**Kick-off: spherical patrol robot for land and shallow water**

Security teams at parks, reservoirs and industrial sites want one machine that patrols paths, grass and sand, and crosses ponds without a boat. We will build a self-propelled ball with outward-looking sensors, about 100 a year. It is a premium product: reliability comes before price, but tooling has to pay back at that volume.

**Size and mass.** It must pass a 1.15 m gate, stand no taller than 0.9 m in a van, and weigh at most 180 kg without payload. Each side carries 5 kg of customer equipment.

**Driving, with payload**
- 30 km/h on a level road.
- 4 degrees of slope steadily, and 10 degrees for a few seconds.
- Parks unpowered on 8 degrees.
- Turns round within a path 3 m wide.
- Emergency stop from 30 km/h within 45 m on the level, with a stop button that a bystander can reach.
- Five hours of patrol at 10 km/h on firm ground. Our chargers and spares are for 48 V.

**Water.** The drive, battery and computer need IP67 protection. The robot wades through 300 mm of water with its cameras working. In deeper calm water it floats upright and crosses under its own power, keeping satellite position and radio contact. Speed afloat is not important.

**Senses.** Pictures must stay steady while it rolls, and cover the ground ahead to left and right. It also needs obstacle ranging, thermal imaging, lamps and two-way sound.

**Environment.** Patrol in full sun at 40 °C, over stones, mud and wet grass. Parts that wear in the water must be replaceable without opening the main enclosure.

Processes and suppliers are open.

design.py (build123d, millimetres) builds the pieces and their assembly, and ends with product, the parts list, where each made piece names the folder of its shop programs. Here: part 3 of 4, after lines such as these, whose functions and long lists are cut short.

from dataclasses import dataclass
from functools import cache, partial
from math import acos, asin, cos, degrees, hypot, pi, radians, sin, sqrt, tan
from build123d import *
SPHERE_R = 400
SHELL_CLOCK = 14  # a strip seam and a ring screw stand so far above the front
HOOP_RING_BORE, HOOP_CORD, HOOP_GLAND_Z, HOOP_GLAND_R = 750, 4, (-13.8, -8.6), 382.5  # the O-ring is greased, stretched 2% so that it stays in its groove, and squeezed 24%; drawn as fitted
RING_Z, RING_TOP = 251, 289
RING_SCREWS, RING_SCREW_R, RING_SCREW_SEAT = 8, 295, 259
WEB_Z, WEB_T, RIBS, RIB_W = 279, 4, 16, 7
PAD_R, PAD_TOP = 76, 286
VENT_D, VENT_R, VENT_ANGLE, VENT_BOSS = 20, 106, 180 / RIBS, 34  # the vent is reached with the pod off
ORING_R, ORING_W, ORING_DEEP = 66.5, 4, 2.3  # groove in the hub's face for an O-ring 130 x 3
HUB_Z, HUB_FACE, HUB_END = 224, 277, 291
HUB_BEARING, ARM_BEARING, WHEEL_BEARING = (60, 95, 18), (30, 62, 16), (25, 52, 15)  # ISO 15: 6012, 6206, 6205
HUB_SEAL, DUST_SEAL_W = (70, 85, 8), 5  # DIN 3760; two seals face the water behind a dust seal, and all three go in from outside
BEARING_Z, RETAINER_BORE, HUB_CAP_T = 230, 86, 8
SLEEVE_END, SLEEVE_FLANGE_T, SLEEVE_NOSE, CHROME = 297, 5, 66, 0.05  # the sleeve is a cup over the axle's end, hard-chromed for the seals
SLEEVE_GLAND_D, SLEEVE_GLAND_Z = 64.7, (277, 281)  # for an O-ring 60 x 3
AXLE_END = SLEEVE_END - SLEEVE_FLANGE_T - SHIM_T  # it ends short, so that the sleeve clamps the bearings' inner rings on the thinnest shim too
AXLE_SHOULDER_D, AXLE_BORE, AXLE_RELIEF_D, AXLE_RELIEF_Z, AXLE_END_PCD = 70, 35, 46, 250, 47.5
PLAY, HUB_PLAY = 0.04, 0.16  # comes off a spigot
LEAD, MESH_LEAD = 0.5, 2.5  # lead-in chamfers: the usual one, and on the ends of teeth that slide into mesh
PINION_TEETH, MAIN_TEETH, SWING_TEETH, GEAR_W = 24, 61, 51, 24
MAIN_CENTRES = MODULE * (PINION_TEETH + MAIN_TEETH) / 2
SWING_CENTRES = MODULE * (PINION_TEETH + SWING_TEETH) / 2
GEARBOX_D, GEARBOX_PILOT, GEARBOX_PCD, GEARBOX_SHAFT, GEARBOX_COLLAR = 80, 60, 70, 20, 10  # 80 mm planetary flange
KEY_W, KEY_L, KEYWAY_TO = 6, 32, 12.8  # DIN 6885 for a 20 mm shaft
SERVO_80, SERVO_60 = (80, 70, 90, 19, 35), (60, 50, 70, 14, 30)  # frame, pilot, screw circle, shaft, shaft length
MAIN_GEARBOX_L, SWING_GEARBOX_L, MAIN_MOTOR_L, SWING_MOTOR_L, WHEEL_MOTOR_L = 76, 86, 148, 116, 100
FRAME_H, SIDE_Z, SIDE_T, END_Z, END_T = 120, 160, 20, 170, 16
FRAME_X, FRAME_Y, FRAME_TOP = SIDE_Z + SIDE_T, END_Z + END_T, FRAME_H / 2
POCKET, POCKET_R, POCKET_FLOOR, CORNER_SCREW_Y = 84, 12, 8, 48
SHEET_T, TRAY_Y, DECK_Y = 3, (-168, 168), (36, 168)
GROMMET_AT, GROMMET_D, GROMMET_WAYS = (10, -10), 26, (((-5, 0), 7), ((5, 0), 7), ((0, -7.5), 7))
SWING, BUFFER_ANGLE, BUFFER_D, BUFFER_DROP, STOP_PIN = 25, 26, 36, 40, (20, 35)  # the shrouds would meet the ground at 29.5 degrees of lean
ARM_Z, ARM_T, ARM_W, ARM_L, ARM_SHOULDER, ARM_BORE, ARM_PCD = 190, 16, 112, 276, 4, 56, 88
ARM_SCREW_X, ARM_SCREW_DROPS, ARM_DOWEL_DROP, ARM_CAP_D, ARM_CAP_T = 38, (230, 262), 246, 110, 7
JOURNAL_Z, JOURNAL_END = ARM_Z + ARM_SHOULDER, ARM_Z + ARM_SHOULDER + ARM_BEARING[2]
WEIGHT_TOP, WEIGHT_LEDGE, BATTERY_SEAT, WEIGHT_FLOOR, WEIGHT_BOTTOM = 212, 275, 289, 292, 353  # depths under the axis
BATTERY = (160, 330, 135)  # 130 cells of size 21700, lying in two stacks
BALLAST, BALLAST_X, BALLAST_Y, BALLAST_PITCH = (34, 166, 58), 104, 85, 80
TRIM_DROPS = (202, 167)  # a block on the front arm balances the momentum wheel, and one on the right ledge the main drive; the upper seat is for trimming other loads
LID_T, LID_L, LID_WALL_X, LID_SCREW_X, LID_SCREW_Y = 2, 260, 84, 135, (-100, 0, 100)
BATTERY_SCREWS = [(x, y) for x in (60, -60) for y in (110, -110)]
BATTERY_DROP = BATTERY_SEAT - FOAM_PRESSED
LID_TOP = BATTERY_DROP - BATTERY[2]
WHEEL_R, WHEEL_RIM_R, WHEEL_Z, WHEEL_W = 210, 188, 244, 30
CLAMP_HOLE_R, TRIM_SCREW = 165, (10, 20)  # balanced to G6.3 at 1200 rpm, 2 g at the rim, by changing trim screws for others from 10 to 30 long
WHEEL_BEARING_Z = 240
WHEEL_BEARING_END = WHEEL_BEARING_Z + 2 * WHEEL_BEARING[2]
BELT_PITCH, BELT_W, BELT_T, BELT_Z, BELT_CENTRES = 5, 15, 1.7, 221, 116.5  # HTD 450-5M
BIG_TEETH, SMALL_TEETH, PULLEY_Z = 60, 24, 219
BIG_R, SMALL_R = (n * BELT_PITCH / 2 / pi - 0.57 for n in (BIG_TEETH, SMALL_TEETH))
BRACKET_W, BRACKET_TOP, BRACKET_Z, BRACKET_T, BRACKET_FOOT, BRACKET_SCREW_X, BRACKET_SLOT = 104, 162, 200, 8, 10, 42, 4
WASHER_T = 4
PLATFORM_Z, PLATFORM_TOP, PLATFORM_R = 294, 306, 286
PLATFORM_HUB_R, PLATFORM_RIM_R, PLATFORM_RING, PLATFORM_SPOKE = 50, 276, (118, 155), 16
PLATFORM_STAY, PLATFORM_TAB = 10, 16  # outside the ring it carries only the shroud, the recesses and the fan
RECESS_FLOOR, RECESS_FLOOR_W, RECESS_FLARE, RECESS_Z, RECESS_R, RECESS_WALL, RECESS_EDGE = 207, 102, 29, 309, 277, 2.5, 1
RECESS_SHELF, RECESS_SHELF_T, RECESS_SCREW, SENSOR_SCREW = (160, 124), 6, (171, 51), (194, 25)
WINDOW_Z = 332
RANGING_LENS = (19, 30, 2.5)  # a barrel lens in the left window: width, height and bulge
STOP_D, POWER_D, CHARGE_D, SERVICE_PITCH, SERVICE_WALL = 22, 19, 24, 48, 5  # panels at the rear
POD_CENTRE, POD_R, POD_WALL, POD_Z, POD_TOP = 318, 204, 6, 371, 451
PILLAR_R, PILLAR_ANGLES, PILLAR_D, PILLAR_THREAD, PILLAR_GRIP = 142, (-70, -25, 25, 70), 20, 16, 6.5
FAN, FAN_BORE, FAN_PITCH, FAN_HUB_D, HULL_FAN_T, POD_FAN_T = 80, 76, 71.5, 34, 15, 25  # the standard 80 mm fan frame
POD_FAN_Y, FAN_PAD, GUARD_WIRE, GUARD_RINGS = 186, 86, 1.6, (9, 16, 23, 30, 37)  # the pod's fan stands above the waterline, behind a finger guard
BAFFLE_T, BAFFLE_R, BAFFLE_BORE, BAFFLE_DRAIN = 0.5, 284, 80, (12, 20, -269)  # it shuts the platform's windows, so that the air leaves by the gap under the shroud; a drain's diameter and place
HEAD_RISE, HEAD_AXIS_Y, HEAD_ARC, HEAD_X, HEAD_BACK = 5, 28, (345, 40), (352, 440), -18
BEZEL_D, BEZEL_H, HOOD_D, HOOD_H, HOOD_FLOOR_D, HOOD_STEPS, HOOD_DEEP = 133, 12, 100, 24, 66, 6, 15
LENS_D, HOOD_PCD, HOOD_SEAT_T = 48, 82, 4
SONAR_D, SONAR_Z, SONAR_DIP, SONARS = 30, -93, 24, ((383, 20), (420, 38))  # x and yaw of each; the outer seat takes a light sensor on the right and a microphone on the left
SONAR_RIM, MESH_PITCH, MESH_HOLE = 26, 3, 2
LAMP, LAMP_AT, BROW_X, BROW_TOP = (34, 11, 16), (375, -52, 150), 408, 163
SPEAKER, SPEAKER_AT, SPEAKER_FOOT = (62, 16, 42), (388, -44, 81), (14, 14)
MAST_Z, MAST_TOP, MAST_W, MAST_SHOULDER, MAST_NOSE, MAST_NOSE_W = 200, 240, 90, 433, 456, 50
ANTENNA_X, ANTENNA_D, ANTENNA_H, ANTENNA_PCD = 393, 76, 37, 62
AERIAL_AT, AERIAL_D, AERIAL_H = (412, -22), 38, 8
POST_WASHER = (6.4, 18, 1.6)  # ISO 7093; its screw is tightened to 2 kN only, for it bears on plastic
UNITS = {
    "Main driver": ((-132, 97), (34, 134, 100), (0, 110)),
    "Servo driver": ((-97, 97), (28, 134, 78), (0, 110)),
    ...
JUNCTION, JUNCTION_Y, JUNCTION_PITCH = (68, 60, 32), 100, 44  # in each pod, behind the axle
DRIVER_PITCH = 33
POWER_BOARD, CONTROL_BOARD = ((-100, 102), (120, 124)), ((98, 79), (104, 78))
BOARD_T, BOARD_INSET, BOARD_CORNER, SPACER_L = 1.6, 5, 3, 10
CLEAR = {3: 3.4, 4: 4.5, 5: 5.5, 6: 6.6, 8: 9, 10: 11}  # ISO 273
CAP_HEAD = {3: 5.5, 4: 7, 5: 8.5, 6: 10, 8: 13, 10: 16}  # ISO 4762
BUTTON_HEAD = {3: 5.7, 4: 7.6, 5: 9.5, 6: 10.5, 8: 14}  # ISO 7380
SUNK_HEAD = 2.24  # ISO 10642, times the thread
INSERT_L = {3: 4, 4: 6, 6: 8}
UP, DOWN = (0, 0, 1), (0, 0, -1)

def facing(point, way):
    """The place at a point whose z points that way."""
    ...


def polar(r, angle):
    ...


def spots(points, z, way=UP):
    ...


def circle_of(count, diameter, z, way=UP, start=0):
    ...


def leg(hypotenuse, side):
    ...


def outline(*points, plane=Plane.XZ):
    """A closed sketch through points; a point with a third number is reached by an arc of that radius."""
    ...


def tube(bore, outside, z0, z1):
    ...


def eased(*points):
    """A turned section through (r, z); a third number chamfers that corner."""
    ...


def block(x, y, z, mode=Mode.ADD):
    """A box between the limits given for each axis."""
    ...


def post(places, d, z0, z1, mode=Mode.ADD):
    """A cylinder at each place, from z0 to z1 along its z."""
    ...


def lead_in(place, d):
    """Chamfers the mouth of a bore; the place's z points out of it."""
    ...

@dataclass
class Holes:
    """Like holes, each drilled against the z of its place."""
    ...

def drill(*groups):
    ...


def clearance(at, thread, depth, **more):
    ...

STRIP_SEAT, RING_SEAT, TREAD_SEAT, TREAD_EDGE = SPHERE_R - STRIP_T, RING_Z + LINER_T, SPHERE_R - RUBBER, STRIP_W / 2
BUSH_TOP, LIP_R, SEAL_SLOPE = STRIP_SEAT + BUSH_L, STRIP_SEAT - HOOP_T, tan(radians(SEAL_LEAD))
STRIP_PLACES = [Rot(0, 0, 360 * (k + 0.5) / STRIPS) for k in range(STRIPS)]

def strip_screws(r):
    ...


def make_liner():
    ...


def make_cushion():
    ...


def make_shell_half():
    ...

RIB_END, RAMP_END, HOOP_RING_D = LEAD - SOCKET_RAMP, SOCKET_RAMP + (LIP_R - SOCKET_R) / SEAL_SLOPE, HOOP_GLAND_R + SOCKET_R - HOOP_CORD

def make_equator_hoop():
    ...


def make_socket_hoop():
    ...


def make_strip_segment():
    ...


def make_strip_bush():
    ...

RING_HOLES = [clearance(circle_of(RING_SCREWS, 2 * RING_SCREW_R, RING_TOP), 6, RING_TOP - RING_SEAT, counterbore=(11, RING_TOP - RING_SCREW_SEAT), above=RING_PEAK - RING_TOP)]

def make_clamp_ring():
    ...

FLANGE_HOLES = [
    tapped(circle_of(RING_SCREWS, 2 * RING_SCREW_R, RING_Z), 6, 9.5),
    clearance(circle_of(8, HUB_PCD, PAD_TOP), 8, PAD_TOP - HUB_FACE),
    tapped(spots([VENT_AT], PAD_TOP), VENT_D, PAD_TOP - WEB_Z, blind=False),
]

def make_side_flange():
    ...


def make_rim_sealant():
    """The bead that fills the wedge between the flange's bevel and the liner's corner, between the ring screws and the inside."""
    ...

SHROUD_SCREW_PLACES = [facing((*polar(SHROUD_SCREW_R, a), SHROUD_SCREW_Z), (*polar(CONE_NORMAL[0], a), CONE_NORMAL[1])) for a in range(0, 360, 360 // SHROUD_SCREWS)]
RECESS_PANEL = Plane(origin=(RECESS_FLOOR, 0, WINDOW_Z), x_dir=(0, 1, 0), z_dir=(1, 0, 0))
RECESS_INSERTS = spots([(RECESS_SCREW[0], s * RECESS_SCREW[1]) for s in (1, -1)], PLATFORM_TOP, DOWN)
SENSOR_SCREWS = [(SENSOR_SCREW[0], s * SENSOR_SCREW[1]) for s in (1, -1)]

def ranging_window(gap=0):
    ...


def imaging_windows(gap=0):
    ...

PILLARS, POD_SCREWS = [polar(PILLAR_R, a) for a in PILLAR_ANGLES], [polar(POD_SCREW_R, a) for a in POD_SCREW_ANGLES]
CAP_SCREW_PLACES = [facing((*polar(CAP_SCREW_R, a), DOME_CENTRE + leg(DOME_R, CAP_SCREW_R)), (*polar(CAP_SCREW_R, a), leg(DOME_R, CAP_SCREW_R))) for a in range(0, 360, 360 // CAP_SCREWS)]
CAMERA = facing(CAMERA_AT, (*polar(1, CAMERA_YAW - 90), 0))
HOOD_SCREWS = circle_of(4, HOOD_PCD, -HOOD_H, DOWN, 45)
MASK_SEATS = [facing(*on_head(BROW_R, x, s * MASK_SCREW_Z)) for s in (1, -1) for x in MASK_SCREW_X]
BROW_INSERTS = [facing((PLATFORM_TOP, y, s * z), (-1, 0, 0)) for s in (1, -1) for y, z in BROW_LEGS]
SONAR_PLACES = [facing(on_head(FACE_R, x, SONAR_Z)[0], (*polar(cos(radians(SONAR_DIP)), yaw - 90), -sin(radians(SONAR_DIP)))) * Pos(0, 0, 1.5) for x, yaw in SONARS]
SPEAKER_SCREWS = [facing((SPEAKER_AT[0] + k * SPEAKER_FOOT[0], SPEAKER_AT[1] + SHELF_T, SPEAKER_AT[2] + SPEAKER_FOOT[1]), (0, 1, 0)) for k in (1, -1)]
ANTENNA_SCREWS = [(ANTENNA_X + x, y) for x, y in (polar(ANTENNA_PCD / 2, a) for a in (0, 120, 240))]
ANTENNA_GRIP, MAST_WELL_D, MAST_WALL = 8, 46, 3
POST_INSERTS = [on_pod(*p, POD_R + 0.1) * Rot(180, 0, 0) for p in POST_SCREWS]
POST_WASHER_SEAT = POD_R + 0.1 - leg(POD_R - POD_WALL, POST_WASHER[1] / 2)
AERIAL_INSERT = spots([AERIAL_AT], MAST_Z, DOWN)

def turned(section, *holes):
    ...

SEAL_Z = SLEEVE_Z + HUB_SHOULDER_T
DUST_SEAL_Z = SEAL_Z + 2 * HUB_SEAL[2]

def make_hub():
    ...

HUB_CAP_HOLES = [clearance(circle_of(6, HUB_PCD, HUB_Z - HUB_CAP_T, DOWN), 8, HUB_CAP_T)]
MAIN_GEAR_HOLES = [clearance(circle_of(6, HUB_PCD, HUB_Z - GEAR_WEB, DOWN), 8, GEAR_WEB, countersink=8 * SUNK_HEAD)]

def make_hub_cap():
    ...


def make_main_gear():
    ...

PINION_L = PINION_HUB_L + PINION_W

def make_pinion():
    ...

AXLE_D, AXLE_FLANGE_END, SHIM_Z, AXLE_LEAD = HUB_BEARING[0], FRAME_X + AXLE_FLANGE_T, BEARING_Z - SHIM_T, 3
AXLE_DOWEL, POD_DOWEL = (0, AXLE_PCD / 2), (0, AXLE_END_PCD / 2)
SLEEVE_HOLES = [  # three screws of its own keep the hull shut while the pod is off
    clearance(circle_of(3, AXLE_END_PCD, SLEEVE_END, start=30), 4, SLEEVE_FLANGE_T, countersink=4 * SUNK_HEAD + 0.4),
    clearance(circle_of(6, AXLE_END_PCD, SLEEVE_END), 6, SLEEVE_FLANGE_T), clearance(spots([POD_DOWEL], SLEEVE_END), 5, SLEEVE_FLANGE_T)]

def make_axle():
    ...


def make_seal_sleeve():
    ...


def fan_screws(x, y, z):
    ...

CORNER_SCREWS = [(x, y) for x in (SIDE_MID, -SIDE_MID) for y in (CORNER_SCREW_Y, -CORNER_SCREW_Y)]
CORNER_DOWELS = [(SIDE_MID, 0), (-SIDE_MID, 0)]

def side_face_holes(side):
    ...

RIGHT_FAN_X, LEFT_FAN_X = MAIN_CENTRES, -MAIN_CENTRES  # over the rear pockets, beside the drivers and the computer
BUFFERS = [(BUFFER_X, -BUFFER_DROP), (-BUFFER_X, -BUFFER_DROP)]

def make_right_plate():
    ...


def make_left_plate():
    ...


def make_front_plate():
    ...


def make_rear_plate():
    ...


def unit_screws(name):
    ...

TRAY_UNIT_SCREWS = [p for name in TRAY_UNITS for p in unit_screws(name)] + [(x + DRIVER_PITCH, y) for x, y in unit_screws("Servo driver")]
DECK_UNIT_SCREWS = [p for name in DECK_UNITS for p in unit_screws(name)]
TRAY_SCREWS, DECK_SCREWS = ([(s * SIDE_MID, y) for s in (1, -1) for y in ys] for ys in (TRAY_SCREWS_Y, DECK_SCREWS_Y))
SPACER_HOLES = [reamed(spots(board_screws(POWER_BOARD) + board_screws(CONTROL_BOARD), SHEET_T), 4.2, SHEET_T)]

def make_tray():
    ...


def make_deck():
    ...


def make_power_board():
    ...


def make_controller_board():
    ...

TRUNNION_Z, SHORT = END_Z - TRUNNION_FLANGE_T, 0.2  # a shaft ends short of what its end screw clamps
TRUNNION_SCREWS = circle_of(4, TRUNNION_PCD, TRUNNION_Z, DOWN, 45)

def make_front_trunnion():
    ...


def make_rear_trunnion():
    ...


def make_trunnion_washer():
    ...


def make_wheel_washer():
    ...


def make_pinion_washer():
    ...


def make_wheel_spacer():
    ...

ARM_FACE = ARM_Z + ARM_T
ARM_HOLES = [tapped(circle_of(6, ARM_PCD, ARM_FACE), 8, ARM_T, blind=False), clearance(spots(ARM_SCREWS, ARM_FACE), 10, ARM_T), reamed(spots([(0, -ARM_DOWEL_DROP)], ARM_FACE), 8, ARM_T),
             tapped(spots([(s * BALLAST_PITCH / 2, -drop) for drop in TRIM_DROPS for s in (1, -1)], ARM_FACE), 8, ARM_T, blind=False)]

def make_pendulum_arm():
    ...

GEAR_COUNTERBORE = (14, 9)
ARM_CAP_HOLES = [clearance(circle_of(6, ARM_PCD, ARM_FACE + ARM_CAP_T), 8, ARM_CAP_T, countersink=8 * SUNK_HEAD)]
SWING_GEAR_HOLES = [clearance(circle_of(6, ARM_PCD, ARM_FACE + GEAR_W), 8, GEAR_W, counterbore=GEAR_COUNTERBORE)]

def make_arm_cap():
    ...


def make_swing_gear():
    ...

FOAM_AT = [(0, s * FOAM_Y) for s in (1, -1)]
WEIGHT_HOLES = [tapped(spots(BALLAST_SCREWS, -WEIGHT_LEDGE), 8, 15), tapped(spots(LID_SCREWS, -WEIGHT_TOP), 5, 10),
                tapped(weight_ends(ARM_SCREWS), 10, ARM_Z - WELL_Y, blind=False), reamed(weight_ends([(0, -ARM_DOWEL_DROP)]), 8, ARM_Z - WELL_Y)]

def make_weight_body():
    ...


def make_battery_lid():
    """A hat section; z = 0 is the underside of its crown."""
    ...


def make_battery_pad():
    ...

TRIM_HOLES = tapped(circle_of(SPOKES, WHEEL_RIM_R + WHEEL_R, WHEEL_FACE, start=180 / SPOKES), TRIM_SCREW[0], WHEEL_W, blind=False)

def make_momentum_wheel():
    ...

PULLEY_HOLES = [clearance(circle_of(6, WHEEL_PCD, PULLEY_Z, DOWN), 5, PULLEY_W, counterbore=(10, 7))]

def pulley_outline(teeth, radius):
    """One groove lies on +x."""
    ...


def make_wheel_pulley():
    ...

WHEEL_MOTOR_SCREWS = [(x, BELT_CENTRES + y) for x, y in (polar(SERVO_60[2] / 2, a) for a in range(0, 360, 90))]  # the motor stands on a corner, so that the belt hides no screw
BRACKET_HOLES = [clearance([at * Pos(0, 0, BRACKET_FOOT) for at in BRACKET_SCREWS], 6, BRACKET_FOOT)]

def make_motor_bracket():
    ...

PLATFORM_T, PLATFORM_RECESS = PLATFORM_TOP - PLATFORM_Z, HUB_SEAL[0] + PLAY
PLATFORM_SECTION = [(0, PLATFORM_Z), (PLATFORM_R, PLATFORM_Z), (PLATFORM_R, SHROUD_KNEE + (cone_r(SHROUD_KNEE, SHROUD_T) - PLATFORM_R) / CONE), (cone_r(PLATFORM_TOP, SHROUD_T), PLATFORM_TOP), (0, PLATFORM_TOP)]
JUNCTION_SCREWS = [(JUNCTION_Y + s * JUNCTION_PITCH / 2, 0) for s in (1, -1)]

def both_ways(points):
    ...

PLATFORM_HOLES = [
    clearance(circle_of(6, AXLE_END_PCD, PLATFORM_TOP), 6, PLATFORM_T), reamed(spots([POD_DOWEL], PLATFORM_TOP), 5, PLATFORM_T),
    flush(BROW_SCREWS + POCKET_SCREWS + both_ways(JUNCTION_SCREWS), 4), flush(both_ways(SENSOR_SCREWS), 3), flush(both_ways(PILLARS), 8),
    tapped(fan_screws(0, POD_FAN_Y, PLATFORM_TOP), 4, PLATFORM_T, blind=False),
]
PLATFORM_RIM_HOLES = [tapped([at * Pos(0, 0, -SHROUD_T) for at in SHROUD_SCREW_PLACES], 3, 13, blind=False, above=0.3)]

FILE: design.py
def platform_windows():
    with BuildSketch() as sketch:
        Circle(PLATFORM_RIM_R)
        with Locations((0, RECESS_SCREW[1]), (0, -RECESS_SCREW[1])):
            Rectangle(2 * RECESS_SCREW[0] + PLATFORM_TAB, PLATFORM_TAB, mode=Mode.SUBTRACT)
        with Locations((SENSOR_SCREW[0], 0), (-SENSOR_SCREW[0], 0)):
            Rectangle(PLATFORM_TAB, 2 * SENSOR_SCREW[1] + PLATFORM_TAB, mode=Mode.SUBTRACT)
        Rectangle(FAN_PAD, POD_FAN_Y + FAN_PAD / 2, align=(Align.CENTER, Align.MIN), mode=Mode.SUBTRACT)
        Circle(PLATFORM_RING[1], mode=Mode.SUBTRACT)
        Circle(PLATFORM_RING[0])
        Circle(PLATFORM_HUB_R, mode=Mode.SUBTRACT)
        for angle in range(0, 180, 45):
            Rectangle(2 * PLATFORM_RING[0], PLATFORM_SPOKE, rotation=angle, mode=Mode.SUBTRACT)
            Rectangle(2 * PLATFORM_R, PLATFORM_STAY, rotation=angle, mode=Mode.SUBTRACT)
        fillet(sketch.vertices(), 7)
    return sketch.sketch


@cache
def make_pod_platform():
    with BuildPart() as platform:
        revolve(outline(*PLATFORM_SECTION), Axis.Z)
        extrude(Pos(0, 0, PLATFORM_Z) * platform_windows(), PLATFORM_T, dir=UP, mode=Mode.SUBTRACT)
        post([Pos()], AXLE_BORE, PLATFORM_Z, PLATFORM_TOP, Mode.SUBTRACT)
        post([Pos()], PLATFORM_RECESS, PLATFORM_Z, SLEEVE_END, Mode.SUBTRACT)
        post([Pos(0, POD_FAN_Y)], FAN_BORE, PLATFORM_Z, PLATFORM_TOP, Mode.SUBTRACT)
        lead_in(facing((0, 0, PLATFORM_Z), DOWN), PLATFORM_RECESS)
        lead_in(Pos(0, 0, PLATFORM_TOP), AXLE_BORE)
        drill(*PLATFORM_HOLES, *PLATFORM_RIM_HOLES)
    return platform.part


def baffle_outline():
    """It leaves the heads of the platform's screws free."""
    heads = [([tuple(at.position)[:2] for at in holes.at], round(holes.countersink + 2)) for holes in PLATFORM_HOLES if holes.countersink]
    with BuildSketch() as sketch:
        Circle(BAFFLE_R)
        for points, d in [([(0, 0)], BAFFLE_BORE), ([(0, POD_FAN_Y)], FAN_BORE), (both_ways([BAFFLE_DRAIN[1:]]), BAFFLE_DRAIN[0]), *heads]:
            with Locations(*points):
                Circle(d / 2, mode=Mode.SUBTRACT)
    return sketch.sketch


@cache
def make_air_baffle():
    with BuildPart() as baffle:
        extrude(baffle_outline(), BAFFLE_T)
    return baffle.part


# ---- Bought parts, to their catalogue sizes
def socketed(head, d, length, top, key):
    with BuildPart() as screw:
        revolve(outline((0, -length), (0.4 * d, -length), (d / 2, 0.1 * d - length), *head, (0, top)), Axis.Z)
        with BuildSketch(Plane.XY.offset(top)):
            RegularPolygon(key / 2, 6, major_radius=False)
        extrude(amount=-0.42 * d, mode=Mode.SUBTRACT)
    return screw.part


@cache
def make_screw(standard, d, length):
    if standard == "ISO4762":
        r = CAP_HEAD[d] / 2
        return socketed([(d / 2, 0), (r, 0), (r, 0.9 * d), (r - 0.1 * d, d)], d, length, d, 0.8 * d)
    if standard == "ISO7380":
        r = BUTTON_HEAD[d] / 2
        return socketed([(d / 2, 0), (r, 0), (r, 0.08 * d), (0.4 * d, 0.55 * d, -r)], d, length, 0.55 * d, 0.6 * d)
    r = SUNK_HEAD * d / 2
    return socketed([(d / 2, d / 2 - r), (r, 0)], d, length, 0, 0.6 * d)


@cache
def make_lock_nut():
    """ISO 7040 M5."""
    with BuildPart() as nut:
        with BuildSketch():
            RegularPolygon(4, 6, major_radius=False)
        extrude(amount=4.7)
        post([Pos()], 7.5, 0, 6.2)
        post([Pos()], 5, 0, 6.2, Mode.SUBTRACT)
    return nut.part


@cache
def make_ring(bore, outside, z0, z1):
    with BuildPart() as ring:
        revolve(tube(bore, outside, z0, z1), Axis.Z)
    return ring.part


def make_insert(d):
    return make_ring(d, d + 1, -INSERT_L[d], 0)


@cache
def make_dowel(d, length):
    return turned(eased((0, 0), (d / 2, 0, 0.1 * d), (d / 2, length, 0.1 * d), (0, length)))


def race(bearing):
    return bearing[0] + 0.32 * (bearing[1] - bearing[0])


@cache
def make_inner_ring(bearing):
    return turned(eased((bearing[0] / 2, 0, LEAD), (race(bearing) / 2, 0), (race(bearing) / 2, bearing[2]), (bearing[0] / 2, bearing[2], LEAD)))


@cache
def make_outer_ring(bearing):
    return turned(eased((race(bearing) / 2 + 0.05, 0), (bearing[1] / 2, 0, LEAD), (bearing[1] / 2, bearing[2], LEAD), (race(bearing) / 2 + 0.05, bearing[2])))


@cache
def make_o_ring(bore, cord):
    with BuildPart() as ring:
        Torus((bore + cord) / 2, cord / 2)
    return ring.part


@cache
def make_lip_seal(w):
    """Its open side, which holds the water back, looks along z."""
    a, b = HUB_SEAL[0] / 2, HUB_SEAL[1] / 2
    return turned([(a + 1, 0), (b - LEAD, 0), (b, LEAD), (b, w - LEAD), (b - LEAD, w), (b - 2, w), (b - 2, 2), (a + 3, 2), (a + 3, w - 1), (a + 1, w - 1), (a - 0.3, w - 2.5)])


CABLE_SEAL_L, CABLE_WAY, CABLE_WAYS = 20, 6.7, {(1, 1): 5, (1, -1): 4, (-1, -1): 7, (-1, 1): 2.5}  # each way has its cable's diameter


@cache
def make_cable_seal():
    with BuildPart() as seal:
        post([Pos()], AXLE_BORE + 3.2, 0, CABLE_SEAL_L)
        for (i, j), d in CABLE_WAYS.items():
            post([Pos(i * CABLE_WAY, j * CABLE_WAY, 0)], d, 0, CABLE_SEAL_L, Mode.SUBTRACT)
    return seal.part


VENT_THREAD = PAD_TOP - WEB_Z


@cache
def make_vent():
    with BuildPart() as vent:
        with BuildSketch():
            RegularPolygon(12, 6, major_radius=False)
        extrude(amount=3.5)
        post([Pos()], VENT_D, -VENT_THREAD, 5)
    return vent.part


@cache
def make_grommet():
    r = GROMMET_D / 2
    ways = [Holes(spots([at], SHEET_T + 2), d, SHEET_T + 4) for at, d in GROMMET_WAYS]
    return turned([(0, -2), (r, -2), (r + 1, 0), (r + 0.3, 0), (r + 0.3, SHEET_T), (r + 3, SHEET_T), (r + 3, SHEET_T + 2), (0, SHEET_T + 2)], *ways)


@cache
def make_buffer():
    return make_ring(STOP_PIN[0] - 0.6, BUFFER_D, 0, ARM_FACE - FRAME_Y)


def servo_screws(servo):
    return circle_of(4, servo[2], 0, start=45)


SERVO_FLANGE_T = 10


@cache
def make_stator(servo, length):
    """A servo motor's case behind z = 0: flange, housing, and the encoder and brake cover with its plug."""
    frame, pilot, circle, shaft, reach = servo
    with BuildPart() as case:
        with BuildSketch():
            RectangleRounded(frame, frame, 5)
        extrude(amount=-SERVO_FLANGE_T)
        with BuildSketch() as housing:
            Rectangle(frame, frame)
            chamfer(housing.vertices(), 0.3 * frame)
        extrude(amount=26 - length)
        post([Pos()], frame - 6, -length, 0)
        post([Pos()], pilot - PLAY, 0, 3)
        block((-12, 12), (0, frame / 2 + 12), (4 - length, 24 - length))
        post([Pos()], shaft + 0.1, 12 - length, 3, Mode.SUBTRACT)
        post([Pos()], frame / 2 + 1, 45 - length, -15, Mode.SUBTRACT)
        post(servo_screws(servo), CLEAR[5], -SERVO_FLANGE_T, 0, Mode.SUBTRACT)
    return case.part


SERVO_KEYS, SERVO_KEY_L = {14: (5, 2), 19: (6, 2.5)}, 20  # DIN 6885: width, and height over the shaft


@cache
def make_rotor(servo, length):
    """The keyed shaft and its magnet core."""
    (shaft, reach), (width, height) = servo[3:], SERVO_KEYS[servo[3]]
    with BuildPart() as rotor:
        revolve(outline(*eased((0, 13 - length), (shaft / 2, 13 - length), (shaft / 2, reach, LEAD), (0, reach))), Axis.Z)
        post([Pos()], servo[0] / 2, 45.1 - length, -15.1)
        block((0, shaft / 2 + height), (-width / 2, width / 2), (reach - 2 - SERVO_KEY_L, reach - 2))
    return rotor.part


def keyed_bore(servo, z0, z1):
    width, height = SERVO_KEYS[servo[3]]
    post([Pos()], servo[3] + PLAY, z0, z1, Mode.SUBTRACT)
    block((0, servo[3] / 2 + height + 0.2), (-width / 2, width / 2), (z0, z1), Mode.SUBTRACT)


GEARBOX_SCREWS, GEARBOX_THREAD, GEARBOX_INPUT_D, GEARBOX_COLLAR_D = circle_of(4, GEARBOX_PCD, 0, start=45), 12, 32, 25


def adapter_screws(servo, length):
    return circle_of(4, servo[2], -length, DOWN, 45)


@cache
def make_gearbox_case(servo, length):
    """Behind its output face at z = 0, with the adapter for that servo."""
    with BuildPart() as case:
        post([Pos()], GEARBOX_D, -length, 0)
        post([Pos()], GEARBOX_PILOT - PLAY, 0, 3)
        with BuildSketch(Plane.XY.offset(-length)):
            RectangleRounded(GEARBOX_D + 1, GEARBOX_D + 1, 5)
        extrude(amount=22)
        post([Pos()], servo[1], -length, 4 - length, Mode.SUBTRACT)
        post([Pos()], GEARBOX_INPUT_D + 0.1, -length, 42 - length, Mode.SUBTRACT)
        post([Pos()], GEARBOX_COLLAR_D + 0.1, -length, 3, Mode.SUBTRACT)
        post(GEARBOX_SCREWS, 6, -GEARBOX_THREAD, 0, Mode.SUBTRACT)
        post(adapter_screws(servo, length), 5, -GEARBOX_THREAD, 0, Mode.SUBTRACT)
    return case.part


@cache
def make_gearbox_input(servo):
    """The sun wheel's keyed hub; z = 0 is the motor's face."""
    with BuildPart() as hub:
        post([Pos()], GEARBOX_INPUT_D, 5, 42)
        keyed_bore(servo, 5, servo[4])
    return hub.part


GEARBOX_END, KEY_Z, KEY_SEAT = GEARBOX_COLLAR + PINION_L - SHORT, GEARBOX_COLLAR + PINION_L / 2, GEARBOX_SHAFT / 2 - 3.5


def key_outline():
    with BuildSketch(Plane(origin=(KEY_SEAT, 0, KEY_Z), x_dir=UP, z_dir=(1, 0, 0))) as sketch:
        SlotOverall(KEY_L, KEY_W)
    return sketch.sketch


@cache
def make_gearbox_output(length):
    with BuildPart() as shaft:
        post([Pos()], GEARBOX_COLLAR_D, 42.5 - length, GEARBOX_COLLAR)
        post([Pos()], GEARBOX_SHAFT - 0.01, GEARBOX_COLLAR, GEARBOX_END)
        extrude(key_outline(), KEY_W, mode=Mode.SUBTRACT)
        post([Pos()], 6, GEARBOX_END - 16, GEARBOX_END, Mode.SUBTRACT)
    return shaft.part


@cache
def make_key():
    with BuildPart() as key:
        extrude(key_outline(), KEY_W)
    return key.part


MOTOR_PULLEY_Z = 8  # its hub starts so far from the motor's face
SET_SCREW_AT = facing((-SERVO_60[3] / 2, 0, MOTOR_PULLEY_Z + 6), (-1, 0, 0))


@cache
def make_motor_pulley():
    belt = BELT_Z - BRACKET_Z
    with BuildPart() as pulley:
        extrude(Pos(0, 0, belt - 0.5) * pulley_outline(SMALL_TEETH, SMALL_R), BELT_W + 1, dir=UP)
        for z in (belt - 1.5, belt + BELT_W + 0.5):
            post([Pos()], 2 * SMALL_R + 6, z, z + 1)
        post([Pos()], 28, MOTOR_PULLEY_Z, belt - 1)
        keyed_bore(SERVO_60, MOTOR_PULLEY_Z, belt + BELT_W + 2)
        post([SET_SCREW_AT], 4, -1, 8, Mode.SUBTRACT)
    return pulley.part


@cache
def make_set_screw(d, length):
    return turned(eased((0, -length), (d / 2, -length, 0.6), (d / 2, 0), (0, 0)))


def belt_outline(grow):
    lean = degrees(asin((BIG_R - SMALL_R) / BELT_CENTRES))
    big, small = BIG_R + grow, SMALL_R + grow
    (bx, by), (sx, sy) = polar(big, lean), polar(small, lean)
    return outline((0, -big), (bx, by, -big), (sx, BELT_CENTRES + sy), (-sx, BELT_CENTRES + sy, -small), (-bx, by), (-big, 0, -big), (-1, -leg(big, 1), -big), plane=Plane.XY)


@cache
def make_belt():
    """Its back; the teeth stay undrawn."""
    with BuildPart() as belt:
        extrude(belt_outline(BELT_T), BELT_W, dir=UP)
        extrude(belt_outline(0.02), BELT_W, dir=UP, mode=Mode.SUBTRACT)
    return belt.part


UNIT_THREAD = 10


def unit_feet(name):
    return spots([(x - UNITS[name][0][0], y - UNITS[name][0][1]) for x, y in unit_screws(name)], 0, DOWN)


@cache
def make_unit(name, sockets=0, fins=0, studs=0):
    """A cased unit that stands on z = 0, with its sockets toward the front."""
    w, l, h = UNITS[name][1]
    with BuildPart() as unit:
        with BuildSketch():
            RectangleRounded(w, l, 3)
        extrude(amount=h)
        for k in range(sockets):
            z = h * (k + 1) / (sockets + 1)
            block((-w / 4, w / 4), (-l / 2 - 4, 0), (z - 3.5, z + 3.5))
        for k in range(fins):
            x = w * ((k + 1) / (fins + 1) - 0.5)
            block((x - 1.5, x + 1.5), (-l / 2, l / 2), (h - 6, h), Mode.SUBTRACT)
        if studs:
            post(circle_of(studs, w / 2, h), 8, 0, 8)
        post(unit_feet(name), 4, -UNIT_THREAD, 0, Mode.SUBTRACT)
    return unit.part


JUNCTION_FEET = spots(JUNCTION_SCREWS, PLATFORM_TOP, DOWN)


@cache
def make_junction_box():
    with BuildPart() as box:
        with BuildSketch(Plane.XY.offset(PLATFORM_TOP)):
            with Locations((JUNCTION_Y, 0)):
                RectangleRounded(*JUNCTION[:2], 5)
        extrude(amount=JUNCTION[2])
        post(JUNCTION_FEET, 4, -UNIT_THREAD, 0, Mode.SUBTRACT)
    return box.part


@cache
def make_fan(thickness):
    """Frame, struts and motor; the blades stay undrawn."""
    with BuildPart() as fan:
        with BuildSketch():
            RectangleRounded(FAN, FAN, 4)
            Circle(FAN_BORE / 2, mode=Mode.SUBTRACT)
        extrude(amount=thickness)
        with BuildSketch():
            for angle in (0, 90):
                Rectangle(FAN, 3, rotation=angle)
        extrude(amount=3)
        post([Pos()], FAN_HUB_D, 0, thickness - 1)
        drill(clearance(fan_screws(0, 0, thickness), 4, thickness))
    return fan.part


@cache
def make_fan_guard():
    """Wire rings on two diagonals with eyes; drawn flat."""
    eyes = fan_screws(0, 0, 0)
    with BuildPart() as guard:
        with BuildSketch():
            for radius in reversed(GUARD_RINGS):
                Circle(radius + GUARD_WIRE / 2)
                Circle(radius - GUARD_WIRE / 2, mode=Mode.SUBTRACT)
            for angle in (45, -45):
                Rectangle(hypot(FAN_PITCH, FAN_PITCH), 2 * GUARD_WIRE, rotation=angle)
            with Locations(*eyes):
                Circle(CLEAR[4] / 2 + GUARD_WIRE)
                Circle(CLEAR[4] / 2, mode=Mode.SUBTRACT)
        extrude(amount=GUARD_WIRE)
    return guard.part


BATTERY_BUSHES = spots(BATTERY_SCREWS, BATTERY[2])
BATTERY_PLUG = (0, BATTERY[1] / 2 - 20, BATTERY[2] + 12)


@cache
def make_battery():
    with BuildPart() as battery:
        with BuildSketch():
            RectangleRounded(*BATTERY[:2], 6)
        extrude(amount=BATTERY[2])
        block((-18, 18), (BATTERY_PLUG[1] - 8, BATTERY_PLUG[1] + 8), (BATTERY[2], BATTERY_PLUG[2]))
        post(BATTERY_BUSHES, 5, -10, 0, Mode.SUBTRACT)
    return battery.part


BALLAST_GRIP = 43
BALLAST_HOLES = spots([(0, s * BALLAST_PITCH / 2) for s in (1, -1)], BALLAST[2])


@cache
def make_ballast():
    with BuildPart() as ballast:
        with BuildSketch():
            RectangleRounded(*BALLAST[:2], 3)
        extrude(amount=BALLAST[2])
        drill(clearance(BALLAST_HOLES, 8, BALLAST[2], counterbore=(18, BALLAST[2] - BALLAST_GRIP)))
    return ballast.part


PILLAR_L = POD_TOP - PLATFORM_TOP
PILLAR_ENDS = [facing((0, 0, 0), DOWN), Pos(0, 0, PILLAR_L)]


@cache
def make_pillar():
    return turned(eased((0, 0), (PILLAR_D / 2, 0, LEAD), (PILLAR_D / 2, PILLAR_L, LEAD), (0, PILLAR_L)), Holes(PILLAR_ENDS, 8, PILLAR_THREAD))


CAMERA_FLANGE_T, CAMERA_L = 3, 52
CAMERA_SEAT = -HOOD_H - HOOD_SEAT_T


@cache
def make_camera():
    with BuildPart() as camera:
        r = LENS_D / 2
        revolve(outline((0, CAMERA_SEAT - CAMERA_L), (r, CAMERA_SEAT - CAMERA_L), (r, CAMERA_SEAT - CAMERA_FLANGE_T), (HOOD_PCD / 2 + 5, CAMERA_SEAT - CAMERA_FLANGE_T),
                        (HOOD_PCD / 2 + 5, CAMERA_SEAT), (r, CAMERA_SEAT), (r, -HOOD_DEEP - 1), (r - 3, -HOOD_DEEP - 1), (r - 4, -HOOD_DEEP - 6), (0, -HOOD_DEEP + 1, -32)), Axis.Z)
        drill(clearance([at * Pos(0, 0, HOOD_SEAT_T + CAMERA_FLANGE_T) for at in HOOD_SCREWS], 3, CAMERA_FLANGE_T))
    return camera.part


def sensor_can(rim_d):
    """A flanged can with a raised rim round its face, which lies at z = -0.5."""
    r, rim_r = SONAR_D / 2, rim_d / 2
    flange = [(r + 1.3, -1), (rim_r, -1)] * (rim_d < SONAR_D)
    revolve(outline((0, -20), (r, -20), (r, -1.5), (r + 1.3, -1.5), *flange, (rim_r, 0.5), (rim_r - 0.5, 1), (rim_r - 2, 1), (rim_r - 2, -0.5), (0, -0.5)), Axis.Z)


def meshed_sensor(rim_d, rows):
    with BuildPart() as sensor:
        sensor_can(rim_d)
        post([at for k in range(rows + 1) for at in circle_of(max(6 * k, 1), 2 * k * MESH_PITCH, -0.5)], MESH_HOLE, -1, 0, Mode.SUBTRACT)
    return sensor.part


@cache
def make_sonar():
    return meshed_sensor(SONAR_RIM, 3)


@cache
def make_microphone():
    return meshed_sensor(SONAR_D + 2.6, 4)


@cache
def make_light_sensor():
    lens_r = SONAR_RIM / 2 - 2.5
    with BuildPart() as sensor:
        sensor_can(SONAR_RIM)
        revolve(outline((0, -0.5), (lens_r, -0.5), (0, 2, -2 * lens_r)), Axis.Z)
    return sensor.part


@cache
def make_lamp():
    with BuildPart() as lamp:
        with BuildSketch():
            SlotOverall(*LAMP[:2])
        extrude(amount=-LAMP[2])
        with BuildSketch():
            SlotOverall(LAMP[0] - 3, LAMP[1] - 3)
        extrude(amount=-1, mode=Mode.SUBTRACT)
    return lamp.part


SPEAKER_FEET = spots([(s * SPEAKER_FOOT[0], SPEAKER_FOOT[1]) for s in (1, -1)], 0, DOWN)


@cache
def make_speaker():
    with BuildPart() as speaker:
        with BuildSketch():
            RectangleRounded(SPEAKER[0], SPEAKER[2], 16)
        extrude(amount=SPEAKER[1])
        with BuildSketch(Plane.XY.offset(SPEAKER[1])):
            SlotOverall(SPEAKER[0] - 10, SPEAKER[2] - 10)
        extrude(amount=-4, taper=45, mode=Mode.SUBTRACT)
        post(SPEAKER_FEET, 3, -UNIT_THREAD, 0, Mode.SUBTRACT)
    return speaker.part


SENSOR_BODY = ((RECESS_FLOOR - RECESS_WALL - 22, RECESS_FLOOR - RECESS_WALL), (-43, 43), (PLATFORM_TOP + RECESS_SHELF_T, WINDOW_Z + 17))
SENSOR_FEET = spots(SENSOR_SCREWS, SENSOR_BODY[2][0], DOWN)


def recess_sensor(windows):
    with BuildPart() as sensor:
        block(*SENSOR_BODY)
        extrude(RECESS_PANEL.location * Pos(0, 0, -RECESS_WALL) * windows, 1, dir=(1, 0, 0))
        post(SENSOR_FEET, 3, -UNIT_THREAD, 0, Mode.SUBTRACT)
    return sensor.part

@cache
def make_ranging_unit():
    (across, along, bulge), face = RANGING_LENS, 1 - RECESS_WALL
    with BuildPart() as unit:
        add(recess_sensor(ranging_window(0.6)))
        with BuildSketch(Plane(RECESS_PANEL.location * Plane.XZ.location)):
            with BuildLine():
                arc = ThreePointArc((-along / 2, face), (0, face + bulge), (along / 2, face))
                Line(arc @ 1, arc @ 0)
            make_face()
        extrude(amount=across / 2, both=True)
    return unit.part


@cache
def make_imaging_unit():
    return recess_sensor(imaging_windows(0.6))


PANEL_L, PANEL_BARREL = 32, 22


@cache
def make_panel_part(d, head_d, head_h):
    """A button or socket with a threaded barrel and a potted boot; the panel's face is z = 0."""
    boot = [(0, -PANEL_L), (d / 2 - 3, -PANEL_L), (d / 2 - 1, -PANEL_BARREL), (d / 2, -PANEL_BARREL)]
    return turned(eased(*boot, (d / 2, 0), (d / 2 + 2, 0), (d / 2 + 2, 2), (head_d / 2, 2 + max(head_d - d - 4, 0) / 2), (head_d / 2, head_h, 1.5), (0, head_h)))


@cache
def make_panel_nut(d):
    with BuildPart() as nut:
        with BuildSketch():
            RegularPolygon(d / 2 + 2.5, 6, major_radius=False)
            Circle(d / 2, mode=Mode.SUBTRACT)
        extrude(amount=4)
    return nut.part


ANTENNA_FEET = spots([(x - ANTENNA_X, y) for x, y in ANTENNA_SCREWS], 0, DOWN)


@cache
def make_antenna():
    r = ANTENNA_D / 2
    with BuildPart() as antenna:
        revolve(outline((0, 0), (r, 0), (r, 14), (r - 2, 14), (r - 2.5, ANTENNA_H - 9), (r - 7, ANTENNA_H - 1.5), (r - 11, ANTENNA_H), (0, ANTENNA_H)), Axis.Z)
        post(ANTENNA_FEET, 4, -10, 0, Mode.SUBTRACT)
    return antenna.part


@cache
def make_aerial():
    return turned(eased((0, -INSERT_L[6]), (3, -INSERT_L[6]), (3, 0), (AERIAL_D / 2, 0), (AERIAL_D / 2, AERIAL_H, 1), (0, AERIAL_H)))


# ---- Where each copy stands. Of a pair, the right or the front one comes first.
CENTRE = Pos(0, 0, SPHERE_R)
RIGHT, LEFT, FRONT, REAR = (CENTRE * Plane(origin=(0, 0, 0), x_dir=x, z_dir=z).location for x, z in (
    ((0, 1, 0), (1, 0, 0)), ((0, -1, 0), (-1, 0, 0)), ((1, 0, 0), (0, -1, 0)), ((-1, 0, 0), (0, 1, 0))))
SIDES, ENDS, HALF_TURN = (RIGHT, LEFT), (FRONT, REAR), Rot(0, 0, 180)
SHELLS = (RIGHT * Rot(0, 0, -SHELL_CLOCK), LEFT * Rot(0, 0, SHELL_CLOCK))
POD_FRONTS, POD_REARS = (RIGHT * HALF_TURN, LEFT), (RIGHT, LEFT * HALF_TURN)  # x toward the front, the rear
HEAD = CENTRE * Pos(0, 0, HEAD_RISE)
HEADS = (HEAD, HEAD * Rot(0, 180, 0))
TRAY, DECK = CENTRE * Pos(0, 0, -FRAME_TOP - SHEET_T), CENTRE * Pos(0, 0, FRAME_TOP)
BOARDS = [DECK * Pos(*board[0], SPACER_L) for board in (POWER_BOARD, CONTROL_BOARD)]
MAIN_BOX, SWING_BOX = LEFT * Pos(MAIN_CENTRES, 0, FRAME_X - POCKET_FLOOR), FRONT * Pos(SWING_CENTRES, 0, FRAME_Y - POCKET_FLOOR)
MAIN_MOTOR, SWING_MOTOR, WHEEL_MOTOR = MAIN_BOX * Pos(0, 0, -MAIN_GEARBOX_L), SWING_BOX * Pos(0, 0, -SWING_GEARBOX_L), REAR * Pos(0, BELT_CENTRES, BRACKET_Z) * Rot(0, 0, 45)
PINION_SHAFTS = [box * Rot(0, 0, 180 / PINION_TEETH - turn) for box, turn in ((MAIN_BOX, SHELL_CLOCK * MAIN_TEETH / PINION_TEETH), (SWING_BOX, 0))]  # in mesh
LID = CENTRE * Pos(0, 0, -LID_TOP)
BALLAST_PLACES = [CENTRE * Pos(BALLAST_X, -BALLAST_Y, -WEIGHT_LEDGE), FRONT * Pos(0, -TRIM_DROPS[0], ARM_FACE) * Rot(0, 0, 90)]
HULL_FANS = [RIGHT * Pos(RIGHT_FAN_X, 0, FRAME_X), LEFT * Pos(LEFT_FAN_X, 0, FRAME_X)]
POD_FANS = [side * Pos(0, POD_FAN_Y, PLATFORM_TOP) for side in SIDES]


def up(z):
    return Pos(0, 0, z)


def each(frames, places, shift=0):
    return [frame * place * up(shift) for frame in frames for place in places]


def paired(origin, places, shift=0):
    """Places on the right pod, then their mirror images on the left."""
    mirrored = lambda v: (-v.X, v.Y, v.Z)
    images = [Plane(origin=mirrored(p.origin), x_dir=mirrored(p.x_dir), z_dir=mirrored(p.z_dir)).location for p in map(Plane, places)]
    return each([origin], [*places, *images], shift)


PILLAR_PLACES = each(POD_REARS, [Rot(0, 0, a) * Pos(PILLAR_R, 0, PLATFORM_TOP) for a in PILLAR_ANGLES])
POCKET_PLACES = [at for front, rear in zip(POD_FRONTS, POD_REARS) for at in each([front, rear], RECESS_INSERTS)]
STOP_AT, POWER_AT, CHARGE_AT = POD_REARS[1] * RECESS_PANEL.location, *(POD_REARS[0] * RECESS_PANEL.location * Pos(s * SERVICE_PITCH / 2, 0, 0) for s in (1, -1))

# Each kind of screw: standard, thread, length and places
SCREWS = {
    "Strip screw": ("ISO10642", 5, 16, each([SHELLS[1]], strip_screws(BUSH_TOP))),
    "Ring screw": ("ISO4762", 6, 16, each(SHELLS, RING_HOLES[0].at, RING_SCREW_SEAT - RING_TOP)),
    "Flange screw": ("ISO7380", 8, 25, each(SHELLS, FLANGE_HOLES[1].at)),
    "Hub cap screw": ("ISO4762", 8, 20, each([SHELLS[0]], HUB_CAP_HOLES[0].at)),
    "Main gear screw": ("ISO10642", 8, 25, each([SHELLS[1]], MAIN_GEAR_HOLES[0].at)),
    "Axle screw": ("ISO4762", 8, 35, each(SIDES, side_face_holes(1)[0].at)),
    "Corner screw": ("ISO4762", 8, 30, each(ENDS, spots(CORNER_SCREWS, FRAME_Y))),
    "Trunnion screw": ("ISO4762", 6, 20, each(ENDS, TRUNNION_SCREWS)),
    "Gearbox screw": ("ISO10642", 6, 16, each([MAIN_BOX, SWING_BOX], GEARBOX_SCREWS, POCKET_FLOOR)),
    "Motor screw": ("ISO4762", 5, 20, each([MAIN_BOX], adapter_screws(SERVO_80, MAIN_GEARBOX_L), SERVO_FLANGE_T) + each([SWING_BOX], adapter_screws(SERVO_60, SWING_GEARBOX_L), SERVO_FLANGE_T)),
    "Pinion screw": ("ISO4762", 6, 16, each(PINION_SHAFTS, [up(GEARBOX_COLLAR + PINION_L + WASHER_T)])),
    "Hull fan screw": ("ISO7380", 4, 25, each(HULL_FANS, fan_screws(0, 0, HULL_FAN_T))),
    "Tray screw": ("ISO4762", 5, 12, each([TRAY], spots(TRAY_SCREWS, 0, DOWN))),
    "Deck screw": ("ISO4762", 5, 12, each([DECK], spots(DECK_SCREWS, SHEET_T))),
    "Tray unit screw": ("ISO7380", 4, 10, each([TRAY], spots(TRAY_UNIT_SCREWS, 0, DOWN))),
    "Deck unit screw": ("ISO7380", 4, 10, each([DECK], spots(DECK_UNIT_SCREWS, 0, DOWN))),
    "Modem screw": ("ISO7380", 4, 10, each([DECK], spots(unit_screws("Mobile modem"), SHEET_T))),
    "Board screw": ("ISO4762", 3, 10, each([DECK], SPACER_HOLES[0].at, SPACER_L - SHEET_T + BOARD_T)),
    "Arm screw": ("ISO4762", 10, 30, each(ENDS, ARM_HOLES[1].at)),
    "Swing gear screw": ("ISO4762", 8, 30, each([FRONT], SWING_GEAR_HOLES[0].at, -GEAR_COUNTERBORE[1])),
    "Arm cap screw": ("ISO10642", 8, 20, each([REAR], ARM_CAP_HOLES[0].at)),
    "End screw": ("ISO4762", 8, 20, [FRONT * up(JOURNAL_END + WASHER_T), REAR * up(WHEEL_BEARING_END + WASHER_T)]),
    "Ballast screw": ("ISO4762", 8, 55, each(BALLAST_PLACES, BALLAST_HOLES, BALLAST_GRIP - BALLAST[2])),
    "Lid screw": ("ISO4762", 5, 10, each([CENTRE], WEIGHT_HOLES[1].at, LID_T)),
    "Battery screw": ("ISO4762", 5, 10, each([LID], spots(BATTERY_SCREWS, LID_T))),
    "Pulley screw": ("ISO4762", 5, 20, each([REAR], PULLEY_HOLES[0].at, -PULLEY_HOLES[0].counterbore[1])),
    "Bracket screw": ("ISO4762", 6, 20, each([REAR], BRACKET_HOLES[0].at)),
    "Wheel motor screw": ("ISO4762", 5, 25, each([REAR], spots(WHEEL_MOTOR_SCREWS, BRACKET_Z - SERVO_FLANGE_T, DOWN))),
    "Sleeve screw": ("ISO10642", 4, 16, each(SIDES, SLEEVE_HOLES[0].at, -0.2)),
    "Platform screw": ("ISO4762", 6, 30, each(SIDES, PLATFORM_HOLES[0].at)),
    "Shroud screw": ("ISO10642", 3, 10, each(SIDES, SHROUD_SCREW_PLACES)),
    "Pillar screw": ("ISO10642", 8, 25, each(PILLAR_PLACES, PILLAR_ENDS[:1], PLATFORM_T)),
    "Cap ring screw": ("ISO4762", 8, 20, each(PILLAR_PLACES, PILLAR_ENDS[1:], PILLAR_GRIP)),
    "Pocket screw": ("ISO10642", 4, 20, each(POCKET_PLACES, [up(PLATFORM_T)])),
    "Junction screw": ("ISO10642", 4, 20, each(POD_REARS, JUNCTION_FEET, PLATFORM_T)),
    "Pod fan screw": ("ISO4762", 4, 35, each(POD_FANS, fan_screws(0, 0, POD_FAN_T + GUARD_WIRE))),
    "Brow screw": ("ISO10642", 4, 20, paired(HEAD, BROW_INSERTS, PLATFORM_T)),
    "Sensor screw": ("ISO10642", 3, 25, each(POD_FRONTS, spots(SENSOR_SCREWS, PLATFORM_Z, DOWN))),
    "Pod shell screw": ("ISO7380", 4, 12, each(POD_REARS, spots(POD_SCREWS, POD_TOP - POD_WALL, DOWN))),
    "Cap screw": ("ISO10642", 3, 10, each(SIDES, CAP_SCREW_PLACES)),
    "Mask screw": ("ISO7380", 3, 8, paired(HEAD, MASK_SEATS, 3)),
    "Camera screw": ("ISO4762", 3, 12, paired(HEAD, each([CAMERA], HOOD_SCREWS, HOOD_SEAT_T + CAMERA_FLANGE_T))),
    "Speaker screw": ("ISO4762", 3, 10, paired(HEAD, SPEAKER_SCREWS)),
    "Post screw": ("ISO7380", 6, 16, paired(CENTRE, POST_INSERTS, POST_WASHER_SEAT + POST_WASHER[2])),
    "Antenna screw": ("ISO4762", 4, 16, each([CENTRE * Pos(ANTENNA_X, 0, MAST_TOP), CENTRE * Pos(-ANTENNA_X, 0, MAST_TOP) * HALF_TURN], ANTENNA_FEET, ANTENNA_GRIP)),
}
INSERTS = {
    "Pocket insert": (4, POCKET_PLACES), "Brow insert": (4, paired(HEAD, BROW_INSERTS)),
    "Mask insert": (3, paired(HEAD, MASK_SEATS)), "Post insert": (6, paired(CENTRE, POST_INSERTS)), "Aerial insert": (6, paired(CENTRE, AERIAL_INSERT)),
}
DOWELS = {
    "Corner dowel": (6, 24, each(ENDS, spots(CORNER_DOWELS, END_Z - 10))), "Axle dowel": (6, 24, each(SIDES, spots([AXLE_DOWEL], FRAME_X - 14))),
    "Pod dowel": (5, 20, each(SIDES, spots([POD_DOWEL], AXLE_END - 8))), "Arm dowel": (8, 24, each(ENDS, spots([(0, -ARM_DOWEL_DROP)], ARM_Z - 9))),
    "Stop pin": (*STOP_PIN, each([REAR], spots(BUFFERS, ARM_FACE - STOP_PIN[1]))),
}
HUB_BEARINGS = each(SIDES, [up(BEARING_Z), up(BEARING_Z + HUB_BEARING[2])])
SEAL_PLACES = [up(SEAL_Z), up(SEAL_Z + HUB_SEAL[2])]  # packed with waterproof grease
BUSH_PLACES, SENSOR_PLACES = each([SHELLS[1]], strip_screws(STRIP_SEAT)), paired(HEAD, SONAR_PLACES)
ARM_BEARINGS = each(ENDS, [up(JOURNAL_Z)])
WHEEL_BEARINGS = each([REAR], [up(WHEEL_BEARING_Z), up(WHEEL_BEARING_Z + WHEEL_BEARING[2])])


def screws(name):
    return [at * make_screw(*SCREWS[name][:3]) for at in SCREWS[name][3]]


def inserts(name):
    return [at * make_insert(INSERTS[name][0]) for at in INSERTS[name][1]]


def dowels(name):
    return [at * make_dowel(*DOWELS[name][:2]) for at in DOWELS[name][2]]


def standing(sheet, name):
    return sheet * Pos(*UNITS[name][0], SHEET_T)


if __name__ == "__main__":
    assembly = Compound(children=[
        RIGHT * make_right_plate(),  # Right plate-1
        LEFT * make_left_plate(),  # Left plate-1
        FRONT * make_front_plate(),  # Front plate-1
        REAR * make_rear_plate(),  # Rear plate-1
        *[at * make_axle() for at in SIDES],  # Axle
        *[at * make_seal_sleeve() for at in SIDES],  # Seal sleeve
        *[at * make_ring(AXLE_D, AXLE_SHOULDER_D, SHIM_Z, BEARING_Z) for at in SIDES],  # Hub shim
        *[at * up(sum(SLEEVE_GLAND_Z) / 2) * make_o_ring(AXLE_D - 0.6, 3) for at in SIDES],  # Sleeve O-ring
        *[RIGHT * up(z) * make_cable_seal() for z in (AXLE_END - 4 - CABLE_SEAL_L, 4 - AXLE_END)],  # Cable seal
        FRONT * make_front_trunnion(),  # Front trunnion-1
        REAR * make_rear_trunnion(),  # Rear trunnion-1
        FRONT * up(JOURNAL_END) * make_trunnion_washer(),  # Trunnion washer-1
        REAR * make_wheel_spacer(),  # Wheel spacer-1
        REAR * up(WHEEL_BEARING_END) * make_wheel_washer(),  # Wheel washer-1
        *[at * make_buffer() for at in each([REAR], spots(BUFFERS, FRAME_Y))],  # Buffer
        MAIN_BOX * make_gearbox_case(SERVO_80, MAIN_GEARBOX_L),  # Main gearbox case-1
        MAIN_MOTOR * make_gearbox_input(SERVO_80),  # Main gearbox input-1
        PINION_SHAFTS[0] * make_gearbox_output(MAIN_GEARBOX_L),  # Main gearbox output-1
        MAIN_MOTOR * make_stator(SERVO_80, MAIN_MOTOR_L),  # Main stator-1
        MAIN_MOTOR * make_rotor(SERVO_80, MAIN_MOTOR_L),  # Main rotor-1
        SWING_BOX * make_gearbox_case(SERVO_60, SWING_GEARBOX_L),  # Swing gearbox case-1
        SWING_MOTOR * make_gearbox_input(SERVO_60),  # Swing gearbox input-1
        PINION_SHAFTS[1] * make_gearbox_output(SWING_GEARBOX_L),  # Swing gearbox output-1
        SWING_MOTOR * make_stator(SERVO_60, SWING_MOTOR_L),  # Swing stator-1
        SWING_MOTOR * make_rotor(SERVO_60, SWING_MOTOR_L),  # Swing rotor-1
        *[at * make_key() for at in PINION_SHAFTS],  # Key
        *[at * up(GEARBOX_COLLAR) * make_pinion() for at in PINION_SHAFTS],  # Pinion
        *[at * up(GEARBOX_COLLAR + PINION_L) * make_pinion_washer() for at in PINION_SHAFTS],  # Pinion washer
        REAR * make_motor_bracket(),  # Motor bracket-1
        WHEEL_MOTOR * make_stator(SERVO_60, WHEEL_MOTOR_L),  # Wheel stator-1
        WHEEL_MOTOR * make_rotor(SERVO_60, WHEEL_MOTOR_L),  # Wheel rotor-1
        *[at * make_lock_nut() for at in each([REAR], spots(WHEEL_MOTOR_SCREWS, BRACKET_Z + BRACKET_T))],  # Wheel motor nut
        WHEEL_MOTOR * make_motor_pulley(),  # Motor pulley-1
        WHEEL_MOTOR * SET_SCREW_AT * up(6) * make_set_screw(4, 6),  # Set screw-1
        REAR * up(BELT_Z) * make_belt(),  # Belt-1
        REAR * make_wheel_pulley(),  # Wheel pulley-1
        REAR * make_momentum_wheel(),  # Momentum wheel-1
        *[at * make_set_screw(*TRIM_SCREW) for at in each([REAR], TRIM_HOLES.at, (TRIM_SCREW[1] - WHEEL_W) / 2)],  # Trim screw
        *[at * make_inner_ring(WHEEL_BEARING) for at in WHEEL_BEARINGS],  # Wheel bearing inner
        *[at * make_outer_ring(WHEEL_BEARING) for at in WHEEL_BEARINGS],  # Wheel bearing outer
        *[at * make_fan(HULL_FAN_T) for at in HULL_FANS],  # Hull fan
        TRAY * make_tray(),  # Tray-1
        TRAY * Pos(*GROMMET_AT) * make_grommet(),  # Grommet-1
        standing(TRAY, "Main driver") * make_unit("Main driver", 4, 4),  # Main driver-1
        *[standing(TRAY, "Servo driver") * Pos(k * DRIVER_PITCH, 0, 0) * make_unit("Servo driver", 4, 3) for k in (0, 1)],  # Servo driver
        standing(TRAY, "Computer") * make_unit("Computer", 2, 14),  # Computer-1
        standing(TRAY, "Network switch") * make_unit("Network switch", 6),  # Network switch-1
        standing(TRAY, "Contactor") * make_unit("Contactor", studs=2),  # Contactor-1
        standing(TRAY, "Safety relay") * make_unit("Safety relay"),  # Safety relay-1
        standing(TRAY, "Brake resistor") * make_unit("Brake resistor"),  # Brake resistor-1
        DECK * make_deck(),  # Deck-1
        standing(DECK, "Inertial unit") * HALF_TURN * make_unit("Inertial unit", 1),  # Inertial unit-1
        standing(DECK, "Radio receiver") * make_unit("Radio receiver", 1),  # Radio receiver-1
        standing(DECK, "Mobile modem") * up(-SHEET_T) * Rot(0, 180, 0) * make_unit("Mobile modem", 2),  # Mobile modem-1
        *[at * make_ring(3, 4.2, 0, SPACER_L) for at in each([DECK], SPACER_HOLES[0].at, -SHEET_T)],  # Board spacer
        BOARDS[0] * make_power_board(),  # Power board-1
        BOARDS[1] * make_controller_board(),  # Controller board-1
        *[at * make_pendulum_arm() for at in ENDS],  # Pendulum arm
        *[at * make_inner_ring(ARM_BEARING) for at in ARM_BEARINGS],  # Arm bearing inner
        *[at * make_outer_ring(ARM_BEARING) for at in ARM_BEARINGS],  # Arm bearing outer
        FRONT * make_swing_gear(),  # Swing gear-1
        REAR * make_arm_cap(),  # Arm cap-1
        CENTRE * make_weight_body(),  # Weight body-1
        *[at * make_ballast() for at in BALLAST_PLACES],  # Ballast block

        CENTRE * up(-BATTERY_DROP) * make_battery(),  # Battery-1
        *[at * make_battery_pad() for at in each([CENTRE], spots(FOAM_AT, -BATTERY_SEAT))],  # Battery pad
        LID * make_battery_lid(),  # Battery lid-1
        *[at * make_shell_half() for at in SHELLS],  # Shell half
        *[at * make_cushion() for at in SHELLS],  # Cushion
        SHELLS[0] * make_liner(),  # Right liner-1
        SHELLS[1] * make_liner(),  # Left liner-1
        SHELLS[0] * make_socket_hoop(),  # Socket hoop-1
        SHELLS[1] * make_equator_hoop(),  # Equator hoop-1
        SHELLS[1] * up(sum(HOOP_GLAND_Z) / 2) * make_o_ring(HOOP_RING_D, HOOP_CORD),  # Hoop O-ring-1
        *[SHELLS[1] * at * make_strip_segment() for at in STRIP_PLACES],  # Strip segment
        *[at * make_strip_bush() for at in BUSH_PLACES],  # Strip bush
        *[at * make_clamp_ring() for at in SHELLS],  # Clamp ring
        *[at * make_side_flange() for at in SHELLS],  # Side flange
        *[at * make_rim_sealant() for at in SHELLS],  # Rim sealant
        *[at * make_vent() for at in each(SHELLS, FLANGE_HOLES[2].at)],  # Vent
        *[at * make_hub() for at in SHELLS],  # Hub
        *[at * up(HUB_FACE - ORING_DEEP / 2) * make_o_ring(2 * ORING_R - 3, 3) for at in SHELLS],  # Hub O-ring
        *[at * make_lip_seal(HUB_SEAL[2]) for at in each(SHELLS, SEAL_PLACES)],  # Lip seal
        *[at * up(DUST_SEAL_Z) * make_lip_seal(DUST_SEAL_W) for at in SHELLS],  # Dust seal
        *[at * make_inner_ring(HUB_BEARING) for at in HUB_BEARINGS],  # Hub bearing inner
        *[at * make_outer_ring(HUB_BEARING) for at in HUB_BEARINGS],  # Hub bearing outer
        SHELLS[0] * make_hub_cap(),  # Hub cap-1
        SHELLS[1] * make_main_gear(),  # Main gear-1
        *[at * make_pod_platform() for at in SIDES],  # Pod platform
